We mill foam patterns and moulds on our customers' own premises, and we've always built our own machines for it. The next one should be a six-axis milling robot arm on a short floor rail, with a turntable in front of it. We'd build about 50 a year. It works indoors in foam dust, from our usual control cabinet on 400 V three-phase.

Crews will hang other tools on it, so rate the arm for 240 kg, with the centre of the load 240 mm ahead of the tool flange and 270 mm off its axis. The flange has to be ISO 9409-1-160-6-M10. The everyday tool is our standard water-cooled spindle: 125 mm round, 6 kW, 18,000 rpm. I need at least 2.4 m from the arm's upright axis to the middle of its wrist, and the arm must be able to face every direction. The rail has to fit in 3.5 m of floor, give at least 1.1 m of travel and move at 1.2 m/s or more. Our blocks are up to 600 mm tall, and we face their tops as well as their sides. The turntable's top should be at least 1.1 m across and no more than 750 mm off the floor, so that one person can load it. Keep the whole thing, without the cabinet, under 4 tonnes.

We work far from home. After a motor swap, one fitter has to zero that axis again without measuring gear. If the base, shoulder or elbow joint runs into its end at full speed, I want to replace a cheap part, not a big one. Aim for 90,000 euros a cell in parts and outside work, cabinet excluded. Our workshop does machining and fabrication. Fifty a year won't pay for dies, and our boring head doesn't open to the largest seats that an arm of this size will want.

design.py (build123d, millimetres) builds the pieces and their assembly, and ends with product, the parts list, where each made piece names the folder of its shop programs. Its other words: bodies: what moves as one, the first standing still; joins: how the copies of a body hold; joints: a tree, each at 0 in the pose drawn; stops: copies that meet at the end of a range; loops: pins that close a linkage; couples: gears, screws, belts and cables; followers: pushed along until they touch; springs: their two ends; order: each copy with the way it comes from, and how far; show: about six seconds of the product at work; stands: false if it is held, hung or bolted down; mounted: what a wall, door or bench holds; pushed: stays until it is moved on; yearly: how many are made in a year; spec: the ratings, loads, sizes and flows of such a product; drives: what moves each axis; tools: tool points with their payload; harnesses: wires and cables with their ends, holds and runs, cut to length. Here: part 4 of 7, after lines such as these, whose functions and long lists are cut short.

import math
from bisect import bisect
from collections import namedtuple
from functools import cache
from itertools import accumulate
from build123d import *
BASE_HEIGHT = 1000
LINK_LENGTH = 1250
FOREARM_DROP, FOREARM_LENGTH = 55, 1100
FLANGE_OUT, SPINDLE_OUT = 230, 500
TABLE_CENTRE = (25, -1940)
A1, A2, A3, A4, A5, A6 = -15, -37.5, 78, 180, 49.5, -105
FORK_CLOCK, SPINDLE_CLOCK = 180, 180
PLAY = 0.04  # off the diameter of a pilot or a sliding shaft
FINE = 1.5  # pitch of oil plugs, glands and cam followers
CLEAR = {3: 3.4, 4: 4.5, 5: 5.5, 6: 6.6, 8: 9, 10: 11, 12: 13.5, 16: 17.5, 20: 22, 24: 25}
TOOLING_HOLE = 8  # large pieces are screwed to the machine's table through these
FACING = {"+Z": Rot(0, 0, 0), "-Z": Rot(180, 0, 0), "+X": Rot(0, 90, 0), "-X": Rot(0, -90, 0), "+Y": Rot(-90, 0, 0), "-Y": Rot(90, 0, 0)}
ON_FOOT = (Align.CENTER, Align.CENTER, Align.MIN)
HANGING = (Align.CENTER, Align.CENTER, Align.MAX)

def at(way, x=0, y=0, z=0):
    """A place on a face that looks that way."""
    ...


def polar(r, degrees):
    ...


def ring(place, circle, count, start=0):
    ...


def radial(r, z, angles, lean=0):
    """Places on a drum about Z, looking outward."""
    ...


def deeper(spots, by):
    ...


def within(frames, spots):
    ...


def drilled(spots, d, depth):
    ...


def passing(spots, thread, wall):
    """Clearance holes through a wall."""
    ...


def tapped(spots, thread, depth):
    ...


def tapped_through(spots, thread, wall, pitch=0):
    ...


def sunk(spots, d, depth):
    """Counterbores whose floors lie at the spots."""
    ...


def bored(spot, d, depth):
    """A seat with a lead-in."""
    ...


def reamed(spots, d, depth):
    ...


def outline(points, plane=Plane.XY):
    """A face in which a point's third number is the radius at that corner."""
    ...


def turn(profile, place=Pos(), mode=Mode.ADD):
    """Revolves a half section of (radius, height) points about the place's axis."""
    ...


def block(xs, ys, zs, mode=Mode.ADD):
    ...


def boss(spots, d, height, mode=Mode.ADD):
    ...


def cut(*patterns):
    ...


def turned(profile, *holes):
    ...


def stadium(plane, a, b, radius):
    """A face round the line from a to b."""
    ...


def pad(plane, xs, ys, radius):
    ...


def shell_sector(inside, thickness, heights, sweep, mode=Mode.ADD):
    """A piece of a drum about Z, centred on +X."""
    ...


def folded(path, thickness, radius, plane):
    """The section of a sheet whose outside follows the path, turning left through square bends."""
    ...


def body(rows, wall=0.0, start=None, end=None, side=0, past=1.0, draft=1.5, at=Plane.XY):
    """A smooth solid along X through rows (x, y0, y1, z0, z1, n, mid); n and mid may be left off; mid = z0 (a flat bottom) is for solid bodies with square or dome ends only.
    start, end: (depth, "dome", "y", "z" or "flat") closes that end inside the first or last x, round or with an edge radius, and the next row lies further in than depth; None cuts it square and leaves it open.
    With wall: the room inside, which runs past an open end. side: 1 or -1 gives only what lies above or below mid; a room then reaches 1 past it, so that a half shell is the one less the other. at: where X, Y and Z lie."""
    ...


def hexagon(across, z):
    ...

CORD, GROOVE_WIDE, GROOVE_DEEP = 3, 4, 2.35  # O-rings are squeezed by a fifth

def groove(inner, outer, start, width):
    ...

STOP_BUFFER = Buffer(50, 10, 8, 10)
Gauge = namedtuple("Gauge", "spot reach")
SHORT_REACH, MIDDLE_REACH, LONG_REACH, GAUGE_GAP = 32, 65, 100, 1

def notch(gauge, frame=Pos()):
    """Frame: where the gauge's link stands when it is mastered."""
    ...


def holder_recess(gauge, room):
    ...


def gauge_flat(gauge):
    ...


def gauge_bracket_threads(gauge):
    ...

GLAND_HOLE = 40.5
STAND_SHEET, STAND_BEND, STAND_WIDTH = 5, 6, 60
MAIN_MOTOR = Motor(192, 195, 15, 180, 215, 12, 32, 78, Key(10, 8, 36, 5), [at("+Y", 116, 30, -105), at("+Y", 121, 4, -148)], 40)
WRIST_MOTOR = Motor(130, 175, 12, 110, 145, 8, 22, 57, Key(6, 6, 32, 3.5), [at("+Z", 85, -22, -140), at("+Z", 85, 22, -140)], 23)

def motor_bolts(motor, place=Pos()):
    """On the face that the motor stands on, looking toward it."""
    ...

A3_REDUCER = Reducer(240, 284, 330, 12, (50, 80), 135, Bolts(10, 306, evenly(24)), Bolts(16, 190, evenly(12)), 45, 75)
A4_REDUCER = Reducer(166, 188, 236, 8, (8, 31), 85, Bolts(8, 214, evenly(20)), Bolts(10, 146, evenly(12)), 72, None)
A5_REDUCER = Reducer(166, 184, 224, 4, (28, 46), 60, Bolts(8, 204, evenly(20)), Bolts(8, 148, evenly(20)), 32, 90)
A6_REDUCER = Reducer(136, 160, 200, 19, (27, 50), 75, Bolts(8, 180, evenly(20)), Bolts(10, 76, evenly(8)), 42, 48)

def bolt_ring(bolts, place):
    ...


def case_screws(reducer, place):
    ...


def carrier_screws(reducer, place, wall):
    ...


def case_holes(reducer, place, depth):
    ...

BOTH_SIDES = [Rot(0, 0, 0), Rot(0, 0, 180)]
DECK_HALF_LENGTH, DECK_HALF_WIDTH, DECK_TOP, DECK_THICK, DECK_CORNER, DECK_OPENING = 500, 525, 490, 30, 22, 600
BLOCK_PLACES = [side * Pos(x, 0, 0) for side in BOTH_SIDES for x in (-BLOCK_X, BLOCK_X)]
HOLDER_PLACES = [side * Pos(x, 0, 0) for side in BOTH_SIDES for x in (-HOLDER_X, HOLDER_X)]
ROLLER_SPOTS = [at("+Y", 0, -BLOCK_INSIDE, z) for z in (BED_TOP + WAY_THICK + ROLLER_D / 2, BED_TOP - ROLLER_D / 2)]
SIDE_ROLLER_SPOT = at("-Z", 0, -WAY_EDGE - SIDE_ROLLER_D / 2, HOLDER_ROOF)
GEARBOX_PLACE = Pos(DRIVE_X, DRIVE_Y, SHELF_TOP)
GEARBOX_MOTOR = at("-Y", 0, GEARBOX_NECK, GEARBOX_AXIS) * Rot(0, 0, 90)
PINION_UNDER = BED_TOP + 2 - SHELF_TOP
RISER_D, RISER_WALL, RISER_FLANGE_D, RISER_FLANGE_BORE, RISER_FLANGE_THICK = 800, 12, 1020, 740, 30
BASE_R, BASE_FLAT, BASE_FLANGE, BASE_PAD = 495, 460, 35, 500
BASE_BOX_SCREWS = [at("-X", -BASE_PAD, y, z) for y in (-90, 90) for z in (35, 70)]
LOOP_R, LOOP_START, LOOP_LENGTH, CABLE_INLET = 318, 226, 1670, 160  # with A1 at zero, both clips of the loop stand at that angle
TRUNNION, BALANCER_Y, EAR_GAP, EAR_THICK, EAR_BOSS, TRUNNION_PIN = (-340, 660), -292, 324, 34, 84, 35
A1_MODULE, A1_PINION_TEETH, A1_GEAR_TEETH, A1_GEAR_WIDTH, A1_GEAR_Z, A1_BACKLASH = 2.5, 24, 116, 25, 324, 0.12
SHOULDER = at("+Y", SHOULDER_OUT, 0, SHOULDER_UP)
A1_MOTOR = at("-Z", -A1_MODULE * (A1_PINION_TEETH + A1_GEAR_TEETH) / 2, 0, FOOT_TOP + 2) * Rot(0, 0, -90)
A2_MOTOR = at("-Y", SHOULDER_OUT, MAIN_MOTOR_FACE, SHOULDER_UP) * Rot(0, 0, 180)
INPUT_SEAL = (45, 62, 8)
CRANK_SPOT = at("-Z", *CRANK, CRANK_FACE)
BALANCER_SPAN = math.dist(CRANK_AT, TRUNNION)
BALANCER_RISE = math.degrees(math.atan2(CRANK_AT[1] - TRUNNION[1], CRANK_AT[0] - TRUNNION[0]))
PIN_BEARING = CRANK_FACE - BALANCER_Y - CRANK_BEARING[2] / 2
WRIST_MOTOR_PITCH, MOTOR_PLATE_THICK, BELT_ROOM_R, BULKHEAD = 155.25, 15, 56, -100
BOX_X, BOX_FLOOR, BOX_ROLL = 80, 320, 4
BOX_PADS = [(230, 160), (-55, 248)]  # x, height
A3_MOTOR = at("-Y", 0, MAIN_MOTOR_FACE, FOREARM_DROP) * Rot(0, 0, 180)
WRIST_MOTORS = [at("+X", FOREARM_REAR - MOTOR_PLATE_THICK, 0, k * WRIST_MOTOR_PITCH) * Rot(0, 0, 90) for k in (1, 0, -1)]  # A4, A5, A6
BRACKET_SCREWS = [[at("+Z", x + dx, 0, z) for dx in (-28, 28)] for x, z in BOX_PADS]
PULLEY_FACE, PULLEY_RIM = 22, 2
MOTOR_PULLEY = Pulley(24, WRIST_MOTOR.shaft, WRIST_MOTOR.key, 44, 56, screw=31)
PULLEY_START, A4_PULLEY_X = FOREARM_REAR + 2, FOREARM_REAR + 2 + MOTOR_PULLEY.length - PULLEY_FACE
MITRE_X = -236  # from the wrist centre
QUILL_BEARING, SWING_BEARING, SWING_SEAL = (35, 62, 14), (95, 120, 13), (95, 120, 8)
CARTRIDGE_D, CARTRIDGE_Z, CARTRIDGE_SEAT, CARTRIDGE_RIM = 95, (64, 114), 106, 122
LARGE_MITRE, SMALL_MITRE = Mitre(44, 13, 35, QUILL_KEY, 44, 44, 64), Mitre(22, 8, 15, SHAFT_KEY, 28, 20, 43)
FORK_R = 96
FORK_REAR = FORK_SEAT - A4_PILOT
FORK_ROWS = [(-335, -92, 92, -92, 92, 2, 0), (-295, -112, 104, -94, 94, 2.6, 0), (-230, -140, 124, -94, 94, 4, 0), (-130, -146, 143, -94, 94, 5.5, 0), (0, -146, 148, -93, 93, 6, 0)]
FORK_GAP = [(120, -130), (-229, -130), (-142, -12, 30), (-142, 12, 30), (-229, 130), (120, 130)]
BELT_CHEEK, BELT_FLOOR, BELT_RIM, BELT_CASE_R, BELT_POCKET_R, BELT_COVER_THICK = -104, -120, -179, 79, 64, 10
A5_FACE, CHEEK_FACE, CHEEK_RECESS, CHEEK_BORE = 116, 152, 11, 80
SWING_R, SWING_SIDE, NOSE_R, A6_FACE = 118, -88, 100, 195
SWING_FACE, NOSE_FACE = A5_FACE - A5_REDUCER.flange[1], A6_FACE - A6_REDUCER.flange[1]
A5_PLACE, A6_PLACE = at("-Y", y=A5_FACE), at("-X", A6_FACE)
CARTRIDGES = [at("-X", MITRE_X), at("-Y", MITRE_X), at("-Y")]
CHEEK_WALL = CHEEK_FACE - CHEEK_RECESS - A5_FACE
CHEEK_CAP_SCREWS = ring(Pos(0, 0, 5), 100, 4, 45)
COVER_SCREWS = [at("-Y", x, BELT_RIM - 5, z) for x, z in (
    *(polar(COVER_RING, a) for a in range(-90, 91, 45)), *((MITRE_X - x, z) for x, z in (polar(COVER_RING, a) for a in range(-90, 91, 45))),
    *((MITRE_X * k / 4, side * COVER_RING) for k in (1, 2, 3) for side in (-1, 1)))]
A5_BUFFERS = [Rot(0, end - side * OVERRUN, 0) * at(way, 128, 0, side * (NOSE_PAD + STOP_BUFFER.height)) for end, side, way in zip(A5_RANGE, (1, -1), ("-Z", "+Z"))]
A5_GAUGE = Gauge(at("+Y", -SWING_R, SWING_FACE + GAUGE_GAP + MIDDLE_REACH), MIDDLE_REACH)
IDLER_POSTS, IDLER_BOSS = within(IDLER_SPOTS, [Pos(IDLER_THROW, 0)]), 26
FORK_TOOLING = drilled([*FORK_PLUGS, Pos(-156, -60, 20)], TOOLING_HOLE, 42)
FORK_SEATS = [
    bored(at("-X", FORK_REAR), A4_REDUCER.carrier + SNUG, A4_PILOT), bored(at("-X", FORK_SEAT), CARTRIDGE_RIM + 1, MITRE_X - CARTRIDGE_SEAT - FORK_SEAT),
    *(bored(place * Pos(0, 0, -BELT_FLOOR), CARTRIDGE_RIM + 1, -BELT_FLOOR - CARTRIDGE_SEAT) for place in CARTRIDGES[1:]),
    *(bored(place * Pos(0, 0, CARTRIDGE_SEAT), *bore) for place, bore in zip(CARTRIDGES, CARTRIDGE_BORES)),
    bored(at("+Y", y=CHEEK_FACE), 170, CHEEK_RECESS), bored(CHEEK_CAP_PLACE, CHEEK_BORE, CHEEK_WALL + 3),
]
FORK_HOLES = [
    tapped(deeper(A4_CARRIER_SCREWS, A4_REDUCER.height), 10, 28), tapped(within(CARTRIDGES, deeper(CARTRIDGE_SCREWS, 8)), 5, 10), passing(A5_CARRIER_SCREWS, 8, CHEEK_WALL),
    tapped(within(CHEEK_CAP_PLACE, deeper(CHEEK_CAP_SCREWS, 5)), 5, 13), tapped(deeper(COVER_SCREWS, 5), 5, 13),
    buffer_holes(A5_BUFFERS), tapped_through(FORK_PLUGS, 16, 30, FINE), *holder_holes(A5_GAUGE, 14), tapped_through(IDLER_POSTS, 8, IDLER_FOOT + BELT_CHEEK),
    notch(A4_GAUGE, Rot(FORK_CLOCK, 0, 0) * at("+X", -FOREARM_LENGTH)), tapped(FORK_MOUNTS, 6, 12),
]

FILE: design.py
@cache
def fork_casting():
    with BuildPart() as fork:
        add(body(FORK_ROWS))
        turn([(0, FORK_REAR), (FORK_R, FORK_REAR), (FORK_R, -356), (FORK_R - 2, -353), (FORK_R, -350), (FORK_R, -318), (80, -300), (0, -300)], FACING["+X"])
        turn([(0, -148), (FORK_R, -148, 14), (FORK_R, CHEEK_FACE, 5), (0, CHEEK_FACE)], FACING["+Y"])
        extrude(stadium(Plane.XZ.offset(-BELT_RIM), (MITRE_X, 0), (0, 0), BELT_CASE_R), BELT_RIM + 40)
        extrude(outline(FORK_GAP, Plane.XZ.offset(-A5_FACE)), A5_FACE - BELT_CHEEK, mode=Mode.SUBTRACT)
        turn([(0, BELT_CHEEK), (74, BELT_CHEEK), (70, SWING_SIDE - 2), (0, SWING_SIDE - 2)], FACING["+Y"])
        extrude(stadium(Plane.XZ.offset(-BELT_FLOOR), (MITRE_X, 0), (0, 0), BELT_POCKET_R), 70, mode=Mode.SUBTRACT)
        for post in IDLER_POSTS:
            boss(post * FACING["-Z"], IDLER_BOSS, BELT_FLOOR - post.position.Y + 1)
        boss(A5_BUFFERS, STOP_BUFFER.d + 4, STOP_BUFFER.height, Mode.SUBTRACT)
        boss(bolt_ring(A4_REDUCER.case_bolts, at("+X", FORK_REAR)), 27, 26, Mode.SUBTRACT)  # flutes for the key of the A4 screws
        holder_recess(A5_GAUGE, 4)
        boss(within(FORK_TOOLING.spots[-1], [Pos(), at("-Z", z=2 - FORK_TOOLING.depth)]), 16, 30, Mode.SUBTRACT)  # seats of the tooling screw
        turn([(0, -48), (50, -48), (66, -28), (66, 60, 10), (0, 60)], CARTRIDGES[0], Mode.SUBTRACT)  # gear room
        turn([(0, -85), (52, -85, 15), (52, 60), (0, 60)], CARTRIDGES[1], Mode.SUBTRACT)
        turn([(0, 30), (32, 30), (32, 110, 14), (0, 110)], at("+Y", MITRE_X + 46), Mode.SUBTRACT)
    return fork.part


def make_fork():
    with BuildPart() as fork:
        add(fork_casting())
        cut(FORK_TOOLING, *FORK_SEATS, *FORK_HOLES)
    return fork.part


BELT_COVER_HOLES = [sunk(COVER_SCREWS, 10, BELT_COVER_THICK - 5), passing(COVER_SCREWS, 5, 5)]


def make_belt_cover():
    with BuildPart() as cover:
        extrude(stadium(Plane.XZ.offset(-BELT_RIM), (MITRE_X, 0), (0, 0), BELT_CASE_R), BELT_COVER_THICK)
        cut(*BELT_COVER_HOLES)
    return cover.part


CHEEK_CAP = [(0, -CHEEK_WALL - 8), (A5_REDUCER.hollow / 2, -CHEEK_WALL - 8, 1), (A5_REDUCER.hollow / 2, 0.5 - CHEEK_WALL), (CHEEK_BORE / 2 - PLAY / 2, 0.5 - CHEEK_WALL, 1), (CHEEK_BORE / 2 - PLAY / 2, 0), (60, 0), (60, 11, 1.5), (38, 11, 0.8), (38, 6), (0, 6)]
CHEEK_GROOVE = (CHEEK_BORE / 2 - GROOVE_DEEP, -20, GROOVE_WIDE)  # floor radius, start, width
CHEEK_CAP_HOLES = [sunk(CHEEK_CAP_SCREWS, 10, 6), passing(CHEEK_CAP_SCREWS, 5, 5)]


def make_cheek_cap():
    """Centres the A5 carrier in the fork and closes its grease room."""
    with BuildPart() as cap:
        turn(CHEEK_CAP)
        groove(CHEEK_GROOVE[0], CHEEK_BORE / 2, *CHEEK_GROOVE[1:])
        cut(*CHEEK_CAP_HOLES)
    return cap.part


FLANGE_HUB_R, FLANGE_HUB_START = 78, 177
A6_GAUGE = Gauge(at("+Y", 184, FLANGE_HUB_R + GAUGE_GAP + SHORT_REACH), SHORT_REACH)

# The hose arm hangs on a stay from the nose, so that the tool flange swivels inside its band
HOSE_ARM_PLACE = Rot(75, 0, 0) * FACING["+X"]
HOSE_STAY_PLACE = radial(116, 0, [240])[0] * Rot(0, 0, 180)  # X along A6
HOSE_STAY_PAD, HOSE_STAY_WIDTH, HOSE_STAY_THICK = (100, 140), 35, 8
HOSE_STAY_SCREWS = [Pos(x, y, HOSE_STAY_THICK) for x, y in ((110, 0), (130, 0), (214, -9), (214, 9))]
WARM_FIT = 0.05  # keeps the bearing tight in the warm housing
SWING_SEATS = [case_holes(A5_REDUCER, A5_PLACE, 0)[0], case_holes(A6_REDUCER, A6_PLACE, 0)[0], bored(at("-Y", y=SWING_SIDE), SWING_BEARING[1] - WARM_FIT, SWING_SEAL[2] + SWING_BEARING[2])]
SWING_PLUGS, SWING_DRAIN = [at("+Z", 0, -10, SWING_R - 2)], [at("-Z", 0, -10, -SWING_R)]
# Over the passage for the A6 gear four case screws are short, so that their holes stay blind to the grease room
A5_CASE_SCREWS, A5_CASE_FLANGE = case_screws(A5_REDUCER, A5_PLACE), A5_REDUCER.flange[1] - A5_REDUCER.flange[0]
A5_LONG_SCREWS, A5_SHORT_SCREWS = A5_CASE_SCREWS[2:-2], A5_CASE_SCREWS[:2] + A5_CASE_SCREWS[-2:]
SWING_HOLES = [tapped(deeper(A5_LONG_SCREWS, A5_CASE_FLANGE), 8, 26), tapped(deeper(A5_SHORT_SCREWS, A5_CASE_FLANGE), 8, 14),
               case_holes(A6_REDUCER, A6_PLACE, 20)[1], sunk(SWING_PLUGS, 26, 4), tapped_through(SWING_PLUGS + SWING_DRAIN, 16, 30, FINE), gauge_bracket_threads(A6_GAUGE), notch(A5_GAUGE),
               tapped(within(HOSE_ARM_PLACE * HOSE_STAY_PLACE, deeper(HOSE_STAY_SCREWS[:2], HOSE_STAY_THICK)), 6, 13)]


@cache
def swing_casting():
    with BuildPart() as housing:
        boss(FACING["+X"], 2 * NOSE_R, NOSE_FACE)
        extrude(pad(Plane.XY, (20, NOSE_FACE), (-42, 42), 6), NOSE_R + 2, both=True)
        boss(at("+Y", y=SWING_FACE), A5_REDUCER.rim + 4, 40, Mode.SUBTRACT)
        boss(at("-Y", y=SWING_SIDE), 2 * NOSE_R, 40, Mode.SUBTRACT)
        revolve(outline([(0, SWING_SIDE), (SWING_R, SWING_SIDE, 16), (SWING_R, SWING_FACE, 3), (0, SWING_FACE)]), Axis.Y)
        boss(at("-Y", -SWING_R + 2, SWING_FACE), 18, 20)  # lug of the A5 notch
        extrude(HOSE_ARM_PLACE * HOSE_STAY_PLACE * pad(Plane.XY, HOSE_STAY_PAD, (-HOSE_STAY_WIDTH / 2, HOSE_STAY_WIDTH / 2), 6), -22)
        gauge_flat(A6_GAUGE)
        turn([(0, SWING_SIDE), (54, SWING_SIDE), (54, -61), (88, -61, 14), (88, SWING_FACE), (0, SWING_FACE)], FACING["+Y"], Mode.SUBTRACT)
        extrude(stadium(Plane.YZ, (-8, -16), (-8, 16), 56), NOSE_FACE, mode=Mode.SUBTRACT)
    return housing.part


def make_swing_housing():
    with BuildPart() as housing:
        add(swing_casting())
        cut(*SWING_SEATS, *SWING_HOLES)
    return housing.part


# ---------------------------------------------------------------- tool flange and spindle: turned pieces lie along Z, measured from the wrist centre, or for the spindle itself from the middle of its clamp

FLANGE_D, FLANGE_PILOT, FLANGE_CIRCLE = 200, 100, 160  # ISO 9409-1-160-6-M10
TOOL_FLANGE = [(0, A6_FACE), (A6_REDUCER.carrier / 2, A6_FACE), (A6_REDUCER.carrier / 2, FLANGE_HUB_START, 0.8), (FLANGE_HUB_R, FLANGE_HUB_START, 0.8), (FLANGE_HUB_R, A6_FACE - 3),
               (FLANGE_D / 2, A6_FACE - 3, 1), (FLANGE_D / 2, FLANGE_OUT, 1), (FLANGE_PILOT / 2, FLANGE_OUT, 0.8), (FLANGE_PILOT / 2, FLANGE_OUT - 8), (0, FLANGE_OUT - 8)]
FLANGE_SCREWS = bolt_ring(A6_REDUCER.carrier_bolts, Pos(0, 0, A6_FACE + 16))
FLANGE_DOWEL = ring(Pos(0, 0, FLANGE_OUT), FLANGE_CIRCLE, 1, -SPINDLE_CLOCK)
TOOL_FLANGE_HOLES = [sunk(FLANGE_SCREWS, 18, 11), passing(FLANGE_SCREWS, 10, 16), tapped(ring(Pos(0, 0, FLANGE_OUT), FLANGE_CIRCLE, 6, 30), 10, 22), reamed(FLANGE_DOWEL, 10, 12), notch(A6_GAUGE, Rot(0, 0, -SPINDLE_CLOCK) * FACING["+X"].inverse())]
ADAPTER_D, ADAPTER_FRONT, NECK_D, NECK_FRONT, NECK_PILOT = 216, 252, 92, 389, 40
ADAPTER = [(NECK_PILOT / 2, FLANGE_OUT - 6, 0.5), (FLANGE_PILOT / 2 - PLAY / 2, FLANGE_OUT - 6, 1), (FLANGE_PILOT / 2 - PLAY / 2, FLANGE_OUT), (ADAPTER_D / 2, FLANGE_OUT, 1), (ADAPTER_D / 2, ADAPTER_FRONT, 1), (NECK_PILOT / 2, ADAPTER_FRONT, 0.8)]
ADAPTER_SCREWS = ring(Pos(0, 0, FLANGE_OUT + 11), FLANGE_CIRCLE, 6, 30)
NECK_SCREWS = ring(at("-Z", z=FLANGE_OUT + 6), 68, 4, 45)
SADDLE_BACK = 30
SADDLE_SCREWS = ring(Pos(0, 0, NECK_FRONT + SADDLE_BACK), 68, 4, 45)
ADAPTER_HOLES = [sunk(ADAPTER_SCREWS, 18, 11), passing(ADAPTER_SCREWS, 10, 11), sunk(NECK_SCREWS, 18, 12), passing(NECK_SCREWS, 10, 16), reamed([spot * FACING["-Z"] for spot in FLANGE_DOWEL], 10.1, 13)]
NECK = [(0, ADAPTER_FRONT - 6), (NECK_PILOT / 2 - PLAY / 2, ADAPTER_FRONT - 6, 1), (NECK_PILOT / 2 - PLAY / 2, ADAPTER_FRONT), (NECK_D / 2, ADAPTER_FRONT, 1), (NECK_D / 2, NECK_FRONT, 1), (NECK_PILOT / 2 - PLAY / 2, NECK_FRONT), (NECK_PILOT / 2 - PLAY / 2, NECK_FRONT + 6, 1), (0, NECK_FRONT + 6)]
NECK_HOLES = [tapped(deeper(NECK_SCREWS, 16) + deeper(SADDLE_SCREWS, SADDLE_BACK), 10, 24)]
SPINDLE_D, SPINDLE_REAR, SPINDLE_CAP, SPINDLE_FRONT, COLLET_END, CUTTER_D, CUTTER_END = 125, -345, -232, 175, 245, 16, 372
COLLET_MOUTH = 12 + 4.5 * 28 / 32  # on the 8 degree taper of ER32
CLAMP_R, CLAMP_LENGTH, BAND_WIDTH, CLAMP_GAP = 80, 166, 36, 1
SPINDLE_PLACE = at("+X", z=SPINDLE_OUT)
BAND_PLACES = [Pos(side * (CLAMP_LENGTH - BAND_WIDTH) / 2, 0, 0) for side in (-1, 1)]
BAND_SCREWS = [at("+Z", 0, y, SPINDLE_OUT + 20) for y in (-71, 71)]
TAIL_SCREWS = [at("-Y", BAND_PLACES[0].position.X, -CLAMP_R - STAND_SHEET, NECK_FRONT + z) for z in (40, 70)]
SADDLE_HOLES = [bored(at("-Z", z=NECK_FRONT), NECK_PILOT, 7), passing(SADDLE_SCREWS, 10, SADDLE_BACK), tapped(within(BAND_PLACES, deeper(BAND_SCREWS, 20 + CLAMP_GAP)), 8, 22),
                tapped(deeper(TAIL_SCREWS, STAND_SHEET), 8, 13)]
BAND_HOLES = [sunk(BAND_SCREWS, 15, 32), passing(BAND_SCREWS, 8, 20)]


def make_tool_flange():
    return turned(TOOL_FLANGE, *TOOL_FLANGE_HOLES)


def make_spindle_plate():
    return turned(ADAPTER, *ADAPTER_HOLES)


def make_spindle_neck():
    return turned(NECK, *NECK_HOLES)


def make_spindle_saddle():
    window = CLAMP_LENGTH / 2 - BAND_WIDTH
    with BuildPart() as saddle:
        block((-CLAMP_LENGTH / 2, CLAMP_LENGTH / 2), (-CLAMP_R, CLAMP_R), (NECK_FRONT, SPINDLE_OUT - CLAMP_GAP))
        block((-window, window), (-CLAMP_R, CLAMP_R), (NECK_FRONT + SADDLE_BACK, SPINDLE_OUT), Mode.SUBTRACT)
        with Locations(SPINDLE_PLACE):
            Cylinder(SPINDLE_D / 2, CLAMP_LENGTH, mode=Mode.SUBTRACT)
        cut(*SADDLE_HOLES)
    return saddle.part


def make_clamp_band():
    with BuildPart() as band:
        with BuildSketch(Plane.YZ):
            with Locations((0, SPINDLE_OUT)):
                Circle(CLAMP_R)
                Circle(SPINDLE_D / 2, mode=Mode.SUBTRACT)
            split(bisect_by=Plane.ZX.offset(SPINDLE_OUT + CLAMP_GAP))
        extrude(amount=BAND_WIDTH / 2, both=True)
        cut(*BAND_HOLES)
    return band.part


HOSE_BAND_Z, HOSE_BAND_WIDTH, HOSE_BAND_BORE, HOSE_BAND_R = HOSE_STAY_SCREWS[-1].position.X, 25, FLANGE_D + 4, 113
HOSE_LUG_REACH, HOSE_LUG_THICK, HOSE_BAND_FILLET = 138, 12, 5
HOSE_BAND_SCREWS = [at("+Y", side * (HOSE_LUG_REACH - 10), HOSE_LUG_THICK, HOSE_BAND_Z) for side in (-1, 1)]
HOSE_ROD_D, HOSE_ROD_LENGTH, HOSE_ROD_STUD = 25, 175, 15
HOSE_ROD_PLACE = at("+X", 112, -65, HOSE_BAND_Z)
HOSE_ROD = [(0, 0), (HOSE_ROD_D / 2, 0, 0.5), (HOSE_ROD_D / 2, HOSE_ROD_LENGTH, 4), (0, HOSE_ROD_LENGTH)]
HOSE_ROD_HOLES = [tapped([at("-Z")], 12, HOSE_ROD_STUD + 2)]
HOSE_ARM_HOLES = [tapped_through(deeper(HOSE_BAND_SCREWS, HOSE_LUG_THICK), 6, HOSE_LUG_THICK), tapped([HOSE_ROD_PLACE], 12, HOSE_ROD_STUD),
                  tapped_through(within(HOSE_STAY_PLACE, deeper(HOSE_STAY_SCREWS[2:], HOSE_STAY_THICK)), 6, 15)]
HOSE_BAND_HOLES = [passing(HOSE_BAND_SCREWS, 6, HOSE_LUG_THICK)]
HOSE_STAY_HOLES = [passing(HOSE_STAY_SCREWS, 6, HOSE_STAY_THICK)]
# In its clamp the rod runs along X, and the holder stands toward +Z
ROD_CLAMP_SIZE, ROD_CLAMP_TOP, ROD_CAP_TOP, HOLDER_LEAN = (50, 55), 26, 21, 40
ROD_CLAMP_PLACE = at("+Y", 218, HOSE_ROD_PLACE.position.Y, HOSE_BAND_Z)
ROD_CLAMP_SCREWS = [at("-Z", x, y, -ROD_CAP_TOP) for x in (-15, 15) for y in (-20, 20)]
ROD_CLAMP_HOLES = [tapped(deeper(ROD_CLAMP_SCREWS, ROD_CAP_TOP + CLAMP_GAP), 6, 15), tapped_through([Pos(0, 0, ROD_CLAMP_TOP)], 10, ROD_CLAMP_TOP - HOSE_ROD_D / 2)]
ROD_CAP_HOLES = [passing(ROD_CLAMP_SCREWS, 6, ROD_CAP_TOP)]
HOSE_HOLDER_PLACE = ROD_CLAMP_PLACE * Pos(0, 0, ROD_CLAMP_TOP) * Rot(0, 0, 270 - HOLDER_LEAN)
# The tail bracket holds the conduit's end behind the spindle
TAIL_FACE, TAIL_FOLD = 523, (-300, BAND_WIDTH - CLAMP_LENGTH / 2)
TAIL_CLIP = at("-Z", -400, -160, TAIL_FACE - STAND_SHEET) * Rot(0, 0, -70)
TAIL_HOLES = [passing(TAIL_SCREWS, 8, STAND_SHEET), tapped_through([TAIL_CLIP], 8, STAND_SHEET)]


def half_band(side, pads, holes):
    """Each pad is a flat on the outside, as (place, width)."""
    with BuildPart() as band:
        with BuildSketch(Plane.XY.offset(HOSE_BAND_Z)) as plan:
            Circle(HOSE_BAND_R)
            Rectangle(2 * HOSE_LUG_REACH, 2 * HOSE_LUG_THICK)
            for place, width in pads:
                add(outline([tuple((place * Pos(0, y, z)).position)[:2] for y, z in ((-width / 2, 0), (width / 2, 0), (width / 2, -45), (-width / 2, -45))]))
            fillet([v for v in plan.vertices() if abs(math.hypot(v.X, v.Y) - HOSE_BAND_R) < PLAY], HOSE_BAND_FILLET)
            Circle(HOSE_BAND_BORE / 2, mode=Mode.SUBTRACT)
            split(bisect_by=Plane.ZX, keep=side)
        extrude(amount=HOSE_BAND_WIDTH / 2, both=True)
        cut(*holes)
    return band.part


def make_hose_arm():
    return half_band(Keep.BOTTOM, [(HOSE_ROD_PLACE, HOSE_ROD_D), (HOSE_STAY_PLACE, HOSE_STAY_WIDTH)], HOSE_ARM_HOLES)


def make_hose_band():
    return half_band(Keep.TOP, [], HOSE_BAND_HOLES)


def make_hose_stay():
    with BuildPart() as stay:
        block((HOSE_STAY_PAD[0], HOSE_BAND_Z + 12), (-HOSE_STAY_WIDTH / 2, HOSE_STAY_WIDTH / 2), (0, HOSE_STAY_THICK))
        cut(*HOSE_STAY_HOLES)
    return stay.part


def make_hose_rod():
    return turned(HOSE_ROD, *HOSE_ROD_HOLES)


def clamp_half(heights, holes):
    with BuildPart() as half:
        block(*((-side / 2, side / 2) for side in ROD_CLAMP_SIZE), heights)
        boss(at("+X", -ROD_CLAMP_SIZE[0] / 2), HOSE_ROD_D, ROD_CLAMP_SIZE[0], Mode.SUBTRACT)
        cut(*holes)
    return half.part


def make_rod_clamp():
    return clamp_half((CLAMP_GAP, ROD_CLAMP_TOP), ROD_CLAMP_HOLES)


def make_rod_clamp_cap():
    return clamp_half((-ROD_CAP_TOP, -CLAMP_GAP), ROD_CAP_HOLES)


def make_tail_bracket():
    (rear, front), (x, y, _), corner = TAIL_FOLD, TAIL_CLIP.position, STAND_SHEET + STAND_BEND + 1
    root, top = -CLAMP_R - corner, TAIL_SCREWS[0].position.Z - 14
    web = [(front, TAIL_FACE - corner), (front, top, 5), (front - BAND_WIDTH, top, 20), (rear, TAIL_FACE - 30, 5), (rear, TAIL_FACE - corner)]
    shelf = [(front, root), (front, root - 18, 5), (rear + 40, root - 18, 60), (x - 12, y - 24, 12), (x - 26, y + 10, 12), (rear, root - 4), (rear, root)]
    with BuildPart() as bracket:
        extrude(folded([(-CLAMP_R, TAIL_FACE - corner), (-CLAMP_R, TAIL_FACE), (root, TAIL_FACE)], STAND_SHEET, STAND_BEND, Plane.YZ.offset(rear)), front - rear)
        extrude(outline(web, Plane.XZ.offset(CLAMP_R)), STAND_SHEET)
        extrude(outline(shelf, Plane.XY.offset(TAIL_FACE)), -STAND_SHEET)
        cut(*TAIL_HOLES)
    return bracket.part


SPINDLE_SOCKET = at("-Z", 0, -25, SPINDLE_REAR - 18)
SPINDLE_FITTINGS = [at("-Z", x, 22, SPINDLE_REAR - 18) for x in (-28, 28)]
WATER_BORE, JACKET = 5, [(30, -215), (58, -215), (58, 100), (54, 100), (54, -208), (30, -208)]
WATER_WAY = JACKET[0][1] - SPINDLE_FITTINGS[0].position.Z


def make_spindle_body():
    r = SPINDLE_D / 2
    with BuildPart() as spindle:
        turn([(0, SPINDLE_CAP), (r, SPINDLE_CAP), (r, SPINDLE_FRONT, 3), (42, SPINDLE_FRONT), (42, SPINDLE_FRONT + 12, 2), (0, SPINDLE_FRONT + 12)])
        boss(Pos(0, 0, -200), 45 + PLAY, 400, Mode.SUBTRACT)
        boss(Pos(0, 0, -150 - PLAY), 66, 250 + 2 * PLAY, Mode.SUBTRACT)
        turn(JACKET, mode=Mode.SUBTRACT)
        boss(deeper(SPINDLE_FITTINGS, WATER_WAY), WATER_BORE, WATER_WAY, Mode.SUBTRACT)
    return spindle.part


def make_spindle_cap():
    with BuildPart() as cap:
        turn([(0, SPINDLE_REAR), (SPINDLE_D / 2, SPINDLE_REAR, 4), (SPINDLE_D / 2, SPINDLE_CAP), (0, SPINDLE_CAP)])
        boss(SPINDLE_SOCKET * Pos(0, 0, -18), 26, 18)
        boss(deeper(SPINDLE_FITTINGS, 18), 14, 18)
        boss(deeper(SPINDLE_FITTINGS, WATER_WAY), WATER_BORE, WATER_WAY, Mode.SUBTRACT)
    return cap.part


def make_spindle_shaft():
    with BuildPart() as shaft:
        turn([(0, -195), (22.5, -195), (22.5, -150), (32.5, -150), (32.5, 100), (22.5, 100), (22.5, 200), (20, 200), (20, COLLET_END - 12, 1),
              (COLLET_MOUTH, COLLET_END - 12), (12, COLLET_END - 40), (12, COLLET_END - 44), (0, COLLET_END - 44)])
    return shaft.part


def make_collet_nut():
    return turned([(20, COLLET_END - 24), (25, COLLET_END - 24, 1), (25, COLLET_END, 5), (12, COLLET_END), (16.5, COLLET_END - 8), (20, COLLET_END - 8)])


def make_collet():
    """ER32, DIN 6499: its jaws are drawn shut."""
    with BuildPart() as collet:
        turn([(CUTTER_D / 2 - PLAY / 2, COLLET_END - 40), (12, COLLET_END - 40), (16.5, COLLET_END - 8), (12, COLLET_END), (CUTTER_D / 2 - PLAY / 2, COLLET_END, 0.5)])
        with Locations(*(Pos(0, 0, COLLET_END) * Rot(0, 0, a) for a in (0, 60, 120))):
            Box(40, 0.8, 34, align=HANGING, mode=Mode.SUBTRACT)
    return collet.part


def make_cutter():
    start = COLLET_END + 12
    with BuildPart() as cutter:
        boss(Pos(0, 0, COLLET_END - 40), CUTTER_D, 52)
        with BuildSketch(mode=Mode.PRIVATE) as flutes:
            Circle(CUTTER_D / 2 - 0.2)
            with PolarLocations(CUTTER_D / 2, 2):
                Circle(4.5, mode=Mode.SUBTRACT)
        add(Pos(0, 0, start - 1) * Solid.extrude_linear_with_rotation(flutes.sketch.face(), (0, 0, 0), (0, 0, CUTTER_END - start + 1), 360))
    return cutter.part


# ---------------------------------------------------------------- sheet-metal boxes: the floor's underside is z = 0

Case = namedtuple("Case", "length width height screwed")
ARM_BOX, BASE_BOX = Case(400, 280, 200, ["-Y"]), Case(340, 230, 160, ["+Y", "-Y"])
BOX_SHEET, BOX_BEND, LID_DROP, LID_PLAY = 1.5, 1.5, 22, 1.5
BRACKET_SHEET, BRACKET_BEND, BRACKET_WIDTH, BRACKET_FOOT, BRACKET_TONGUE = 5, 6, 120, 112, 58
BOX_STOOL_LENGTH, BOX_STOOL_STEM, BOX_STOOL_HEIGHT, BOX_STOOL_SEAT = 100, 48, 50, 20
BOX_SPACER_D, BOX_SPACER_HEIGHT = 30, 30
BOX_SPACER = [(CLEAR[8] / 2, 0), (BOX_SPACER_D / 2, 0, 1), (BOX_SPACER_D / 2, BOX_SPACER_HEIGHT, 1), (CLEAR[8] / 2, BOX_SPACER_HEIGHT)]
BRACKET_RISES = (BOX_STOOL_HEIGHT, BOX_SPACER_HEIGHT)
BRACKET_LEVELS = [z + rise for (_, z), rise in zip(BOX_PADS, BRACKET_RISES)]
BRACKET_FOOT_SCREWS = [deeper(spots, -rise - BRACKET_SHEET) for spots, rise in zip(BRACKET_SCREWS, BRACKET_RISES)]
BRACKET_CLIP = Pos(190, 35, BRACKET_LEVELS[0] + BRACKET_SHEET) * Rot(0, 0, 75)
BOX_STOOL_HOLES = [passing(deeper(BRACKET_SCREWS[0], -BOX_STOOL_HEIGHT), 8, BOX_STOOL_HEIGHT), passing(deeper([BRACKET_CLIP], BRACKET_SHEET), 8, BOX_STOOL_SEAT)]
ARM_BOX_PLACE = Pos(BOX_X, 0, BOX_FLOOR) * Rot(BOX_ROLL, 0, 0)
BASE_BOX_PLACE = at("-X", -BASE_PAD, 0, 10 + BASE_BOX.width / 2) * Rot(0, 0, 90)
ARM_BOX_SCREWS = within(BOTH_SIDES, [at("-X", ARM_BOX.length / 2 - BOX_SHEET, y, 25) for y in (-16, 16)])
GLAND_Z = 85
GLANDS = [side * at("+X", ARM_BOX.length / 2 + BRACKET_SHEET, 0, GLAND_Z) for side in BOTH_SIDES]
GLAND_PLACES = [gland * Rot(0, 0, angle) for gland, angle in zip(GLANDS, (-80, -65))]  # the front gland points to the link's side, the rear one over the A3 motor
TERMINAL_PLACE, STAY_PLACE = Pos(0, -35, BOX_SHEET), Pos(100, 70, BOX_SHEET)
STAY_FLATS, STAY_LENGTH = 10, ARM_BOX.height - BOX_SHEET
GASKET_FREE, GASKET = 3, 2  # as sold, and as squeezed over the rim
STAY_SCREWS = [at("-Z", z=-BOX_SHEET), Pos(0, 0, STAY_LENGTH + BOX_SHEET)]
STAY_HOLES = [tapped(deeper(STAY_SCREWS, BOX_SHEET), 5, 11)]
FITTING_SCREWS = [at("-Z", 0, y, -BOX_SHEET) for y in (-16, 16)]
HANDLE_PLACE = Pos(0, -112, ARM_BOX.height + BOX_SHEET) * Rot(0, 0, 90)
BOX_INLET, PORT_D = Pos(0, 10 + BASE_BOX.width / 2 - CABLE_INLET, BOX_SHEET), 60
MOTOR_SOCKET, DATA_SOCKET = (at("+Y", x, BASE_BOX.width / 2, 100) for x in (0, 110))
MOTOR_SOCKET_CUT = (108, 35)  # housing size 24 B
MOTOR_SOCKET_SCREWS = [at("-Z", x, y, -BOX_SHEET) for x in (-65, 65) for y in (-16, 16)]
BOARD_SIZE, BOARD_THICK, STANDOFF = (100, 130), 1.6, 10
BOARD_PLACE = Pos(108, -35, STANDOFF)
BOARD_SCREWS = [Pos(sx * (BOARD_SIZE[0] / 2 - 5), sy * (BOARD_SIZE[1] / 2 - 5), BOARD_THICK) for sx in (-1, 1) for sy in (-1, 0, 1)]
ARM_BOX_STUDS, BASE_BOX_STUDS = [Pos(x, -100) for x in (-40, 40)], [Pos(-125, y) for y in (60, 0)]  # earth
LID_STUD_AT = (-125, -70)
LUG_SHEET = 1


def lid_stud(case):
    return at("-Z", *LID_STUD_AT, case.height + BOX_SHEET)


def lid_screws(case):
    return [at(way, x, side * (case.width / 2 + BOX_SHEET), case.height - 12) for way, side in (("+Y", 1), ("-Y", -1)) if way in case.screwed for x in (-0.44 * case.length, 0.44 * case.length)]


def box_section(case):
    return [(-case.width / 2, case.height - GASKET), (-case.width / 2, 0), (case.width / 2, 0), (case.width / 2, case.height - GASKET)]


def stud_holes(studs):
    return drilled(deeper(studs, -BOX_SHEET), 5, 2)


def box_tray(case, studs):
    extrude(folded(box_section(case), BOX_SHEET, BOX_BEND, Plane.YZ), case.length / 2 - BOX_SHEET, both=True)
    cut(drilled(deeper(lid_screws(case), BOX_SHEET), 6.4, 2), stud_holes(studs))  # clinch nuts and studs


def box_end(case, *holes):
    """Holes are (across, up, diameter)."""
    with BuildPart() as end:
        extrude(outline([p if p[1] else (*p, BOX_BEND + BOX_SHEET) for p in box_section(case)]), BOX_SHEET)
        for x, y, d in holes:
            boss(Pos(x, y, 0), d, BOX_SHEET, Mode.SUBTRACT)
    return end.part


def box_end_places(case):
    return [side * Plane.YZ.offset(case.length / 2 - BOX_SHEET).location for side in BOTH_SIDES]


def box_lid(case, *holes):
    top, low, corner = case.height + BOX_SHEET, case.height + BOX_SHEET - LID_DROP, BOX_BEND + BOX_SHEET + 0.5
    x, y = case.length / 2 + BOX_SHEET + LID_PLAY, case.width / 2 + BOX_SHEET
    with BuildPart() as lid:
        extrude(folded([(y, low), (y, top), (-y, top), (-y, low)], BOX_SHEET, BOX_BEND, Plane.YZ), x - corner, both=True)
        extrude(folded([(x, low), (x, top), (-x, top), (-x, low)], BOX_SHEET, BOX_BEND, Plane.XZ), y - corner, both=True)
        cut(passing(lid_screws(case), 5, BOX_SHEET), stud_holes([lid_stud(case)]), *holes)
    return lid.part


def make_gasket(case):
    with BuildPart() as gasket:
        with BuildSketch(Plane.XY.offset(case.height - GASKET_FREE)):
            Rectangle(case.length, case.width)
            Rectangle(case.length - 16, case.width - 16, mode=Mode.SUBTRACT)
        extrude(amount=GASKET_FREE)
        chamfer(gasket.faces().sort_by(Axis.Z)[-1].outer_wire().edges(), BOX_BEND)
    return gasket.part


def make_lid_stay():
    """Draws the lid's free side down on its gasket."""
    with BuildPart() as stay:
        extrude(hexagon(STAY_FLATS, 0), STAY_LENGTH)
        cut(*STAY_HOLES)
    return stay.part


def make_clinch_nut():
    return turned([(2.5, -0.9), (3.2, -0.9), (3.2, 0), (4.35, 0), (4.35, 2), (2.5, 2)])


def make_earth_stud():
    return turned([(0, 0), (2.5, 0), (2.5, 12, 0.6), (0, 12)])


def make_arm_box():
    with BuildPart() as tray:
        box_tray(ARM_BOX, ARM_BOX_STUDS)
        cut(passing(within(TERMINAL_PLACE, FITTING_SCREWS), 4, BOX_SHEET), passing([STAY_PLACE * STAY_SCREWS[0]], 5, BOX_SHEET))
    return tray.part


def make_arm_box_end():
    return box_end(ARM_BOX, (0, GLAND_Z, GLAND_HOLE), *((spot.position.Y, spot.position.Z, CLEAR[6]) for spot in ARM_BOX_SCREWS[:2]))


def make_arm_box_lid():
    return box_lid(ARM_BOX, passing(within(HANDLE_PLACE, FITTING_SCREWS), 4, BOX_SHEET), passing([STAY_PLACE * STAY_SCREWS[1]], 5, BOX_SHEET))


def make_base_box():
    with BuildPart() as tray:
        box_tray(BASE_BOX, BASE_BOX_STUDS)
        cut(passing(within(BASE_BOX_PLACE.inverse(), deeper(BASE_BOX_SCREWS, -BOX_SHEET)), 8, BOX_SHEET), drilled(within(BOARD_PLACE, deeper(BOARD_SCREWS, STANDOFF)), 4.2, 3))
        cut(drilled([BOX_INLET], PORT_D, 2), drilled([DATA_SOCKET], 20.5, 2), passing(within(MOTOR_SOCKET, MOTOR_SOCKET_SCREWS), 4, BOX_SHEET))
        with Locations(MOTOR_SOCKET):
            Box(*MOTOR_SOCKET_CUT, 10, mode=Mode.SUBTRACT)
    return tray.part


def make_base_box_end():
    return box_end(BASE_BOX)


def make_base_box_lid():
    return box_lid(BASE_BOX)


def make_lid_handle():
    with BuildPart() as handle:
        loft([pad(Plane.XY, (-16, 16), (-55, 55), 8), pad(Plane.XY.offset(14), (-12, 12), (-48, 48), 6)])
        boss(deeper(FITTING_SCREWS, 10), 4, 10, Mode.SUBTRACT)
    return handle.part


PE_TAP = Pos(0, -15, 60)


def make_terminal_block():
    with BuildPart() as terminals:
        extrude(outline([(-25, 0), (25, 0), (25, 45), (14, 60), (-14, 60), (-25, 45)], Plane.XZ), 24, both=True)
        boss([side * at("+X", 17, y, 36) for side in BOTH_SIDES for y in (-15, -5, 5, 15)] + deeper([PE_TAP], 8), 5, 8, Mode.SUBTRACT)
        boss(deeper(FITTING_SCREWS, 10), 4, 10, Mode.SUBTRACT)
    return terminals.part


def make_motor_socket():
    with BuildPart() as socket:
        extrude(pad(Plane.XY, (-70, 70), (-22, 22), 5), 8)
        extrude(pad(Plane.XY, (-60, 60), (-21, 21), 5), 28)
        Box(*(size - 2 for size in MOTOR_SOCKET_CUT), 4, align=HANGING)
        boss(deeper(MOTOR_SOCKET_SCREWS, 10), 4, 10, Mode.SUBTRACT)
    return socket.part


def make_data_socket():
    return turned([(0, -10), (10, -10, 0.6), (10, 0), (14, 0), (14, 5), (11.5, 5), (11.5, 24), (0, 24)])


def make_resolver_board():
    with BuildPart() as board:
        Box(*BOARD_SIZE, BOARD_THICK, align=ON_FOOT)
        boss(deeper(BOARD_SCREWS, BOARD_THICK), 3.2, BOARD_THICK, Mode.SUBTRACT)
    return board.part


def bracket_holes(which):
    tongue = within(ARM_BOX_PLACE, deeper(ARM_BOX_SCREWS[2 * which:2 * which + 2], BOX_SHEET))
    return [passing(BRACKET_FOOT_SCREWS[which], 8, BRACKET_SHEET), tapped_through(tongue, 6, BRACKET_SHEET), *[tapped_through([BRACKET_CLIP], 8, BRACKET_SHEET)] * (which == 0)]


def box_bracket(which):
    """An angle whose tongue lies on the box's end, round the gland."""
    out, level, corner = (1, -1)[which], BRACKET_LEVELS[which], BRACKET_SHEET + BRACKET_BEND + 1
    face = BOX_X + out * (ARM_BOX.length / 2 + BRACKET_SHEET)
    shoulders = [tuple((ARM_BOX_PLACE * Pos(0, side * BRACKET_WIDTH / 2)).position)[1:] for side in (1, -1)]
    with BuildPart() as bracket:
        extrude(folded([(face - out * BRACKET_FOOT, level), (face, level), (face, level + corner)][::out], BRACKET_SHEET, BRACKET_BEND, Plane.XZ), BRACKET_WIDTH / 2, both=True)
        with BuildSketch(Plane.YZ.offset(face)):
            add(outline([(-BRACKET_WIDTH / 2, level + corner), (BRACKET_WIDTH / 2, level + corner), *((*p, 4) for p in shoulders)]))
            with Locations(Pos(0, BOX_FLOOR) * Rot(0, 0, BOX_ROLL) * Pos(0, GLAND_Z)):
                Rectangle(BRACKET_TONGUE, GLAND_Z + corner, align=(Align.CENTER, Align.MAX))
                Circle(BRACKET_TONGUE / 2)
                Circle(GLAND_HOLE / 2, mode=Mode.SUBTRACT)
        extrude(amount=-out * BRACKET_SHEET)
        cut(*bracket_holes(which))
    return bracket.part


def make_box_stool():
    (x, foot), top = BOX_PADS[0], BRACKET_LEVELS[0]
    along = (x - BOX_STOOL_LENGTH / 2, x + BOX_STOOL_LENGTH / 2)
    with BuildPart() as pedestal:
        block(along, (-BOX_STOOL_STEM / 2, BOX_STOOL_STEM / 2), (foot, top))
        block(along, (-BRACKET_WIDTH / 2, BRACKET_WIDTH / 2), (top - BOX_STOOL_SEAT, top))
        cut(*BOX_STOOL_HOLES)
    return pedestal.part


def make_box_spacer():
    return turned(BOX_SPACER)


def make_front_bracket():
    return box_bracket(0)


def make_rear_bracket():
    return box_bracket(1)


# ---------------------------------------------------------------- turntable, about its own axis

PLINTH_SIZE, PLINTH_UNDER, PLINTH_THICK, PLINTH_OPENING, PLINTH_FOOT = 1030, 60, 20, 480, 450
PLINTH_TOP = PLINTH_UNDER + PLINTH_THICK
PILLAR_D, PILLAR_WALL, PILLAR_TOP = 515, 10, 618
HATCH_SWEEP, HATCH_Z, HATCH_SHEET, WINDOW_SWEEP, WINDOW_Z = 70, (92, 400), 3, 54, (120, 375)
DISC_D, DISC_TOP, DISC_THICK = 1240, 670, 20
HUB_D, HUB_THICK = 490, 25
HUB_UNDER = DISC_TOP - DISC_THICK - HUB_THICK
TABLE_REDUCER = at("-Z", z=HUB_UNDER + 4)
TABLE_SEAT, TABLE_SEAT_THICK = HUB_UNDER + 4 - A3_REDUCER.flange[1], 23
TABLE_MOTOR_FACE = 470
TABLE_MOTOR = Pos(0, 0, TABLE_MOTOR_FACE)
WORK_PLATE_X, WORK_PLATE_WIDTH, WORK_PLATE_THICK = (-560, 660), 390, 6
FOAM, FOAM_SEAM = (405, 300, 630), 135  # two blocks, glued
FOOT_PAD, FOOT_PAD_THICK = 190, 10
PLINTH_FEET = [at("+Z", sx * PLINTH_FOOT, sy * PLINTH_FOOT, PLINTH_TOP) for sx in (-1, 1) for sy in (-1, 1)]
PLINTH_HOLES = [tapped_through(PLINTH_FEET, 20, PLINTH_THICK), passing([Rot(0, 0, a) * at("+Z", x, y, PLINTH_TOP) for a in range(0, 360, 90) for x, y in ((488, 440), (488, 485))], 16, PLINTH_THICK)]
HATCH_SCREWS = radial(PILLAR_D / 2 + HATCH_SHEET, 255, (-31, 31))
HATCH_PORTS = radial(PILLAR_D / 2 + HATCH_SHEET, 160, (-15, 15))
PILLAR_HOLES = [tapped_through(deeper(HATCH_SCREWS, HATCH_SHEET), 8, PILLAR_WALL)]
HATCH_HOLES = [passing(HATCH_SCREWS, 8, HATCH_SHEET), drilled(HATCH_PORTS, 16.5, 6)]
BELL_TOP = TABLE_SEAT - TABLE_SEAT_THICK
BELL_FLOOR = BELL_TOP - 34
# The seat drops into the rolled pillar with a gap all round, and is welded on six rests; its bore and top face are then milled in one holding
SEAT_PLATE, SEAT_UNDER, SEAT_GAP, SEAT_FACING, SEAT_REST = 30, BELL_TOP - 2, 3, 344, (25, 20, 40)
PILLAR_BORE = PILLAR_D / 2 - PILLAR_WALL
SEAT_RESTS = [Rot(0, 0, a) * Pos(math.sqrt(PILLAR_BORE ** 2 - (SEAT_REST[1] / 2) ** 2) - SEAT_REST[0] / 2, 0, SEAT_UNDER) for a in range(50, 360, 60)]

BELL_SCREWS = ring(at("-Z", z=BELL_TOP - 14), 320, 8)
TABLE_CARRIER_SCREWS = carrier_screws(A3_REDUCER, TABLE_REDUCER, HUB_THICK - 4)
DISC_SCREWS = ring(Pos(0, 0, DISC_TOP - 13), 330, 8, 22.5)
TABLE_GAUGE = Gauge(at("-Z", *polar(210, 20), SEAT_UNDER), LONG_REACH)  # reached through the hatch
HUB_FILLER = [Pos(0, 0, HUB_UNDER + HUB_THICK)]
SEAT_TOOLING = drilled(ring(Pos(0, 0, SEAT_UNDER + SEAT_PLATE), 420, 4, 45), TOOLING_HOLE, SEAT_PLATE + 1)
SEAT_HOLES = [bored(Pos(0, 0, TABLE_SEAT), A3_REDUCER.body, TABLE_SEAT_THICK), tapped_through(bolt_ring(A3_REDUCER.case_bolts, Pos(0, 0, TABLE_SEAT)), 10, TABLE_SEAT_THICK), tapped_through(deeper(BELL_SCREWS, 14), 8, TABLE_SEAT_THICK),
              tapped_through([TABLE_GAUGE.spot], 12, SEAT_PLATE)]
HUB_TOOLING = drilled(ring(at("-Z", z=HUB_UNDER), 430, 4), TOOLING_HOLE, HUB_THICK + 1)
HUB_HOLES = [bored(at("-Z", z=HUB_UNDER), A3_REDUCER.carrier, 4), passing(TABLE_CARRIER_SCREWS, 16, HUB_THICK), tapped_through(deeper(DISC_SCREWS, DISC_THICK - 13), 12, HUB_THICK),
             tapped_through(HUB_FILLER, 16, HUB_THICK, FINE), notch(TABLE_GAUGE)]
DISC_TOOLING = drilled(ring(Pos(0, 0, DISC_TOP), 430, 4, 45), TOOLING_HOLE, DISC_THICK + 1)
DISC_THREADS = [Pos(0, side * y, DISC_TOP) for side in (-1, 1) for y in range(205, 431, 75)]
DISC_HOLES = [sunk(DISC_SCREWS, 20, 13), passing(DISC_SCREWS, 12, DISC_THICK - 13), tapped_through(DISC_THREADS, 8, DISC_THICK)]
# The strap lies about its stud: its heel stands on the disc, and its nose holds the work plate down
STRAP_PLACE = DISC_THREADS[0] * Rot(0, 0, 90)
STRAP_X, STRAP_HEEL, STRAP_WIDTH, STRAP_THICK, STRAP_STUD_TOP = (-46, 54), -32, 25, 15, 52
STRAP_SLOT, STRAP_SLOT_WIDTH = ((-15, 0), (20, 0)), 10
MOTOR_BELL = [(26, TABLE_MOTOR_FACE + 4.5), (WRIST_MOTOR.pilot / 2, TABLE_MOTOR_FACE + 4.5), (WRIST_MOTOR.pilot / 2, TABLE_MOTOR_FACE, 0.8), (151, TABLE_MOTOR_FACE, 6), (151, BELL_TOP - 14), (169, BELL_TOP - 14, 1), (169, BELL_TOP, 1),
              (A3_REDUCER.body / 2, BELL_TOP, 1), (A3_REDUCER.body / 2, BELL_FLOOR), (INPUT_SEAL[1] / 2, BELL_FLOOR, 0.8), (INPUT_SEAL[1] / 2, BELL_FLOOR - INPUT_SEAL[2]), (26, BELL_FLOOR - INPUT_SEAL[2])]
BELL_PLUGS = [at("-Z", 0, 115, TABLE_MOTOR_FACE)]
MOTOR_BELL_HOLES = [passing(BELL_SCREWS, 8, 14), tapped_through(BELL_PLUGS, 16, 22, FINE), tapped(motor_bolts(WRIST_MOTOR, TABLE_MOTOR), 8, 16)]


def make_table_plate():
    with BuildPart() as plate:
        with BuildSketch(Plane.XY.offset(PLINTH_UNDER)):
            RectangleRounded(PLINTH_SIZE, PLINTH_SIZE, 4)
            Circle(PLINTH_OPENING / 2, mode=Mode.SUBTRACT)  # the drive goes in from below
        extrude(amount=PLINTH_THICK)
        cut(*PLINTH_HOLES)
    return plate.part


def make_table_pillar():
    with BuildPart() as pillar:
        shell_sector(PILLAR_BORE, PILLAR_WALL, (PLINTH_TOP, PILLAR_TOP), 360)
        shell_sector(PILLAR_D / 2 - 2 * PILLAR_WALL, 3 * PILLAR_WALL, WINDOW_Z, WINDOW_SWEEP, Mode.SUBTRACT)
        cut(*PILLAR_HOLES)
    return pillar.part


def make_table_hatch():
    with BuildPart() as hatch:
        shell_sector(PILLAR_D / 2, HATCH_SHEET, HATCH_Z, HATCH_SWEEP)
        cut(*HATCH_HOLES)
    return hatch.part


def make_table_seat():
    with BuildPart() as seat:
        boss(Pos(0, 0, SEAT_UNDER), 2 * (PILLAR_BORE - SEAT_GAP), SEAT_PLATE)
        boss([Pos(0, 0, TABLE_SEAT), at("-Z", z=BELL_TOP)], SEAT_FACING, SEAT_PLATE, Mode.SUBTRACT)
        cut(SEAT_TOOLING, *SEAT_HOLES)
    return seat.part


def make_seat_rest():
    with BuildPart() as rest:
        Box(*SEAT_REST, align=HANGING)
    return rest.part


def make_motor_bell():
    return turned(MOTOR_BELL, *MOTOR_BELL_HOLES)


def make_table_hub():
    with BuildPart() as hub:
        boss(Pos(0, 0, HUB_UNDER), HUB_D, HUB_THICK)
        cut(HUB_TOOLING, *HUB_HOLES)
    return hub.part


def make_table_disc():
    with BuildPart() as disc:
        with BuildSketch(Plane.XY.offset(DISC_TOP - DISC_THICK)):
            Circle(DISC_D / 2)
            Circle(A3_REDUCER.carrier / 2, mode=Mode.SUBTRACT)  # room for the hub's screws
        extrude(amount=DISC_THICK)
        cut(DISC_TOOLING, *DISC_HOLES)
    return disc.part


def make_work_plate():
    with BuildPart() as plate:
        extrude(pad(Plane.XY.offset(DISC_TOP), WORK_PLATE_X, (-WORK_PLATE_WIDTH / 2, WORK_PLATE_WIDTH / 2), 3), WORK_PLATE_THICK)
    return plate.part


def make_strap():
    across = (-STRAP_WIDTH / 2, STRAP_WIDTH / 2)
    with BuildPart() as strap:
        block(STRAP_X, across, (0, STRAP_THICK))
        block((STRAP_HEEL, STRAP_X[1]), across, (0, WORK_PLATE_THICK), Mode.SUBTRACT)
        extrude(stadium(Plane.XY, *STRAP_SLOT, STRAP_SLOT_WIDTH / 2), STRAP_THICK, mode=Mode.SUBTRACT)
    return strap.part


def make_foam_block():
    with BuildPart() as foam:
        Box(*FOAM, align=ON_FOOT)
        with BuildSketch(Plane.XY.offset(FOAM_SEAM)):
            Rectangle(*FOAM[:2])
            Rectangle(FOAM[0] - 4, FOAM[1] - 4, mode=Mode.SUBTRACT)
        extrude(amount=2, mode=Mode.SUBTRACT)
    return foam.part


def make_foot_pad():
    with BuildPart() as rubber:
        with BuildSketch():
            RectangleRounded(FOOT_PAD, FOOT_PAD, 3)
        extrude(amount=FOOT_PAD_THICK)
    return rubber.part


def make_levelling_foot():
    with BuildPart() as foot:
        revolve(outline([(0, 0), (78, 0, 3), (78, 34, 22), (22, 40), (10, 40), (10, 20), (0, 20)], Plane.XZ), Axis.Z)
    return foot.part


def make_levelling_stud():
    with BuildPart() as stud:
        turn([(0, 20), (10, 20), (10, 135, 1), (0, 135)])
        block((-6, 6), (-6, 6), (135, 148))
    return stud.part


CLAMP_PLACES = [Pos(x, y, DISC_TOP + WORK_PLATE_THICK) * Rot(0, 0, a) for x, y, a in ((555, -172, -55), (545, 172, 50), (-535, -172, -145), (-535, 172, 145))]


def make_clamp_bow():
    """Its anvil bears on z = 0, and its bow stands toward +X."""
    bow = [(-12, 0), (12, 0), (12, 18), (88, 18, 22), (88, -135, 22), (0, -135), (0, -160), (112, -160, 40), (112, 42, 40), (-12, 42, 20)]
    with BuildPart() as clamp:
        extrude(outline(bow, Plane.XZ), 8, both=True)
        boss(Pos(0, 0, -162), 26, 30)
        boss(Pos(0, 0, -162), 12, 30, Mode.SUBTRACT)
    return clamp.part


def make_clamp_screw():
    grip = WORK_PLATE_THICK + DISC_THICK
    with BuildPart() as screw:
        turn([(0, -grip), (14, -grip), (14, -grip - 6), (6, -grip - 12), (6, -205), (10, -205), (10, -225), (0, -225)])
        boss(at("+Y", 0, -25, -215), 8, 110)
    return screw.part


# ---------------------------------------------------------------- where everything stands

HERE, HALF_TURN = Pos(), Rot(0, 0, 180)
BASE = Pos(0, 0, BASE_HEIGHT) * Rot(0, 0, -90)
COLUMN = BASE * Rot(0, 0, A1)
LINK = COLUMN * SHOULDER * Rot(0, 0, A2)
FOREARM = LINK * Pos(LINK_LENGTH, 0, 0) * Rot(0, 0, A3) * FACING["-Y"] * Pos(0, 0, -FOREARM_DROP)
FORK = FOREARM * Pos(FOREARM_LENGTH, 0, 0) * Rot(A4 - FORK_CLOCK, 0, 0)
SWING = FORK * Rot(0, A5, 0)
TOOL = SWING * Rot(A6 + SPINDLE_CLOCK, 0, 0) * FACING["+X"]
HOSE_ARM = SWING * HOSE_ARM_PLACE
TABLE = Pos(*TABLE_CENTRE)
DRUM = COLUMN * Pos(TRUNNION[0], BALANCER_Y, TRUNNION[1]) * Rot(0, 90 - BALANCER_RISE, 0)
ROD = DRUM * Pos(0, 0, BALANCER_SPAN)
CRANK_SEAT = LINK * CRANK_SPOT * Pos(0, 0, PIN_BEARING)
SHAFTS = FOREARM * FACING["+X"] * HALF_TURN
A1_WHEEL = COLUMN * Pos(0, 0, A1_GEAR_Z) * Rot(0, 0, 180 / A1_GEAR_TEETH)
MAIN_MOTORS = [GEARBOX_PLACE * GEARBOX_MOTOR, COLUMN * A1_MOTOR, COLUMN * A2_MOTOR, FOREARM * A3_MOTOR]
SMALL_MOTORS = [*within(FOREARM, WRIST_MOTORS), TABLE * TABLE_MOTOR]
SMALL_ROTORS = [place * Rot(0, 0, 90) for place in SMALL_MOTORS]
ROLLERS, SIDE_ROLLERS = within(BLOCK_PLACES, ROLLER_SPOTS), within(HOLDER_PLACES, [SIDE_ROLLER_SPOT])
SPINDLES = within(FORK, CARTRIDGES)
QUILLS = [SPINDLES[0], *(place * Rot(0, 0, 180 / LARGE_MITRE.teeth) for place in (SPINDLES[1], SWING * CARTRIDGES[2]))]
QUILL_BEARINGS = [Pos(0, 0, CARTRIDGE_Z[0]), Pos(0, 0, CARTRIDGE_Z[1] - QUILL_BEARING[2])]
TOP_BOX, LOW_BOX = FOREARM * ARM_BOX_PLACE, BASE * BASE_BOX_PLACE
RISER = Pos(0, 0, DECK_TOP + RISER_FLANGE_THICK) * Rot(0, 0, 90)
ACROSS = Rot(0, 0, 90)
A1_PINION = MAIN_MOTORS[1] * at("-Z", z=MAIN_MOTOR.reach)
A1_SHAFT_END = A1_PINION * FACING["-Z"]
PINION_END = GEARBOX_PLACE * at("-Z", z=PINION_UNDER)
MOTOR_PULLEYS = {"A4 rotor": SHAFTS * at("-Z", WRIST_MOTOR_PITCH, 0, PULLEY_START + MOTOR_PULLEY.length), "A6 rotor": SHAFTS * Pos(-WRIST_MOTOR_PITCH, 0, PULLEY_START)}
A6_WHEEL = SHAFTS * at("-Z", z=PULLEY_START + PULLEY_FACE)  # the rims of each motor belt's pulleys lie on opposite sides
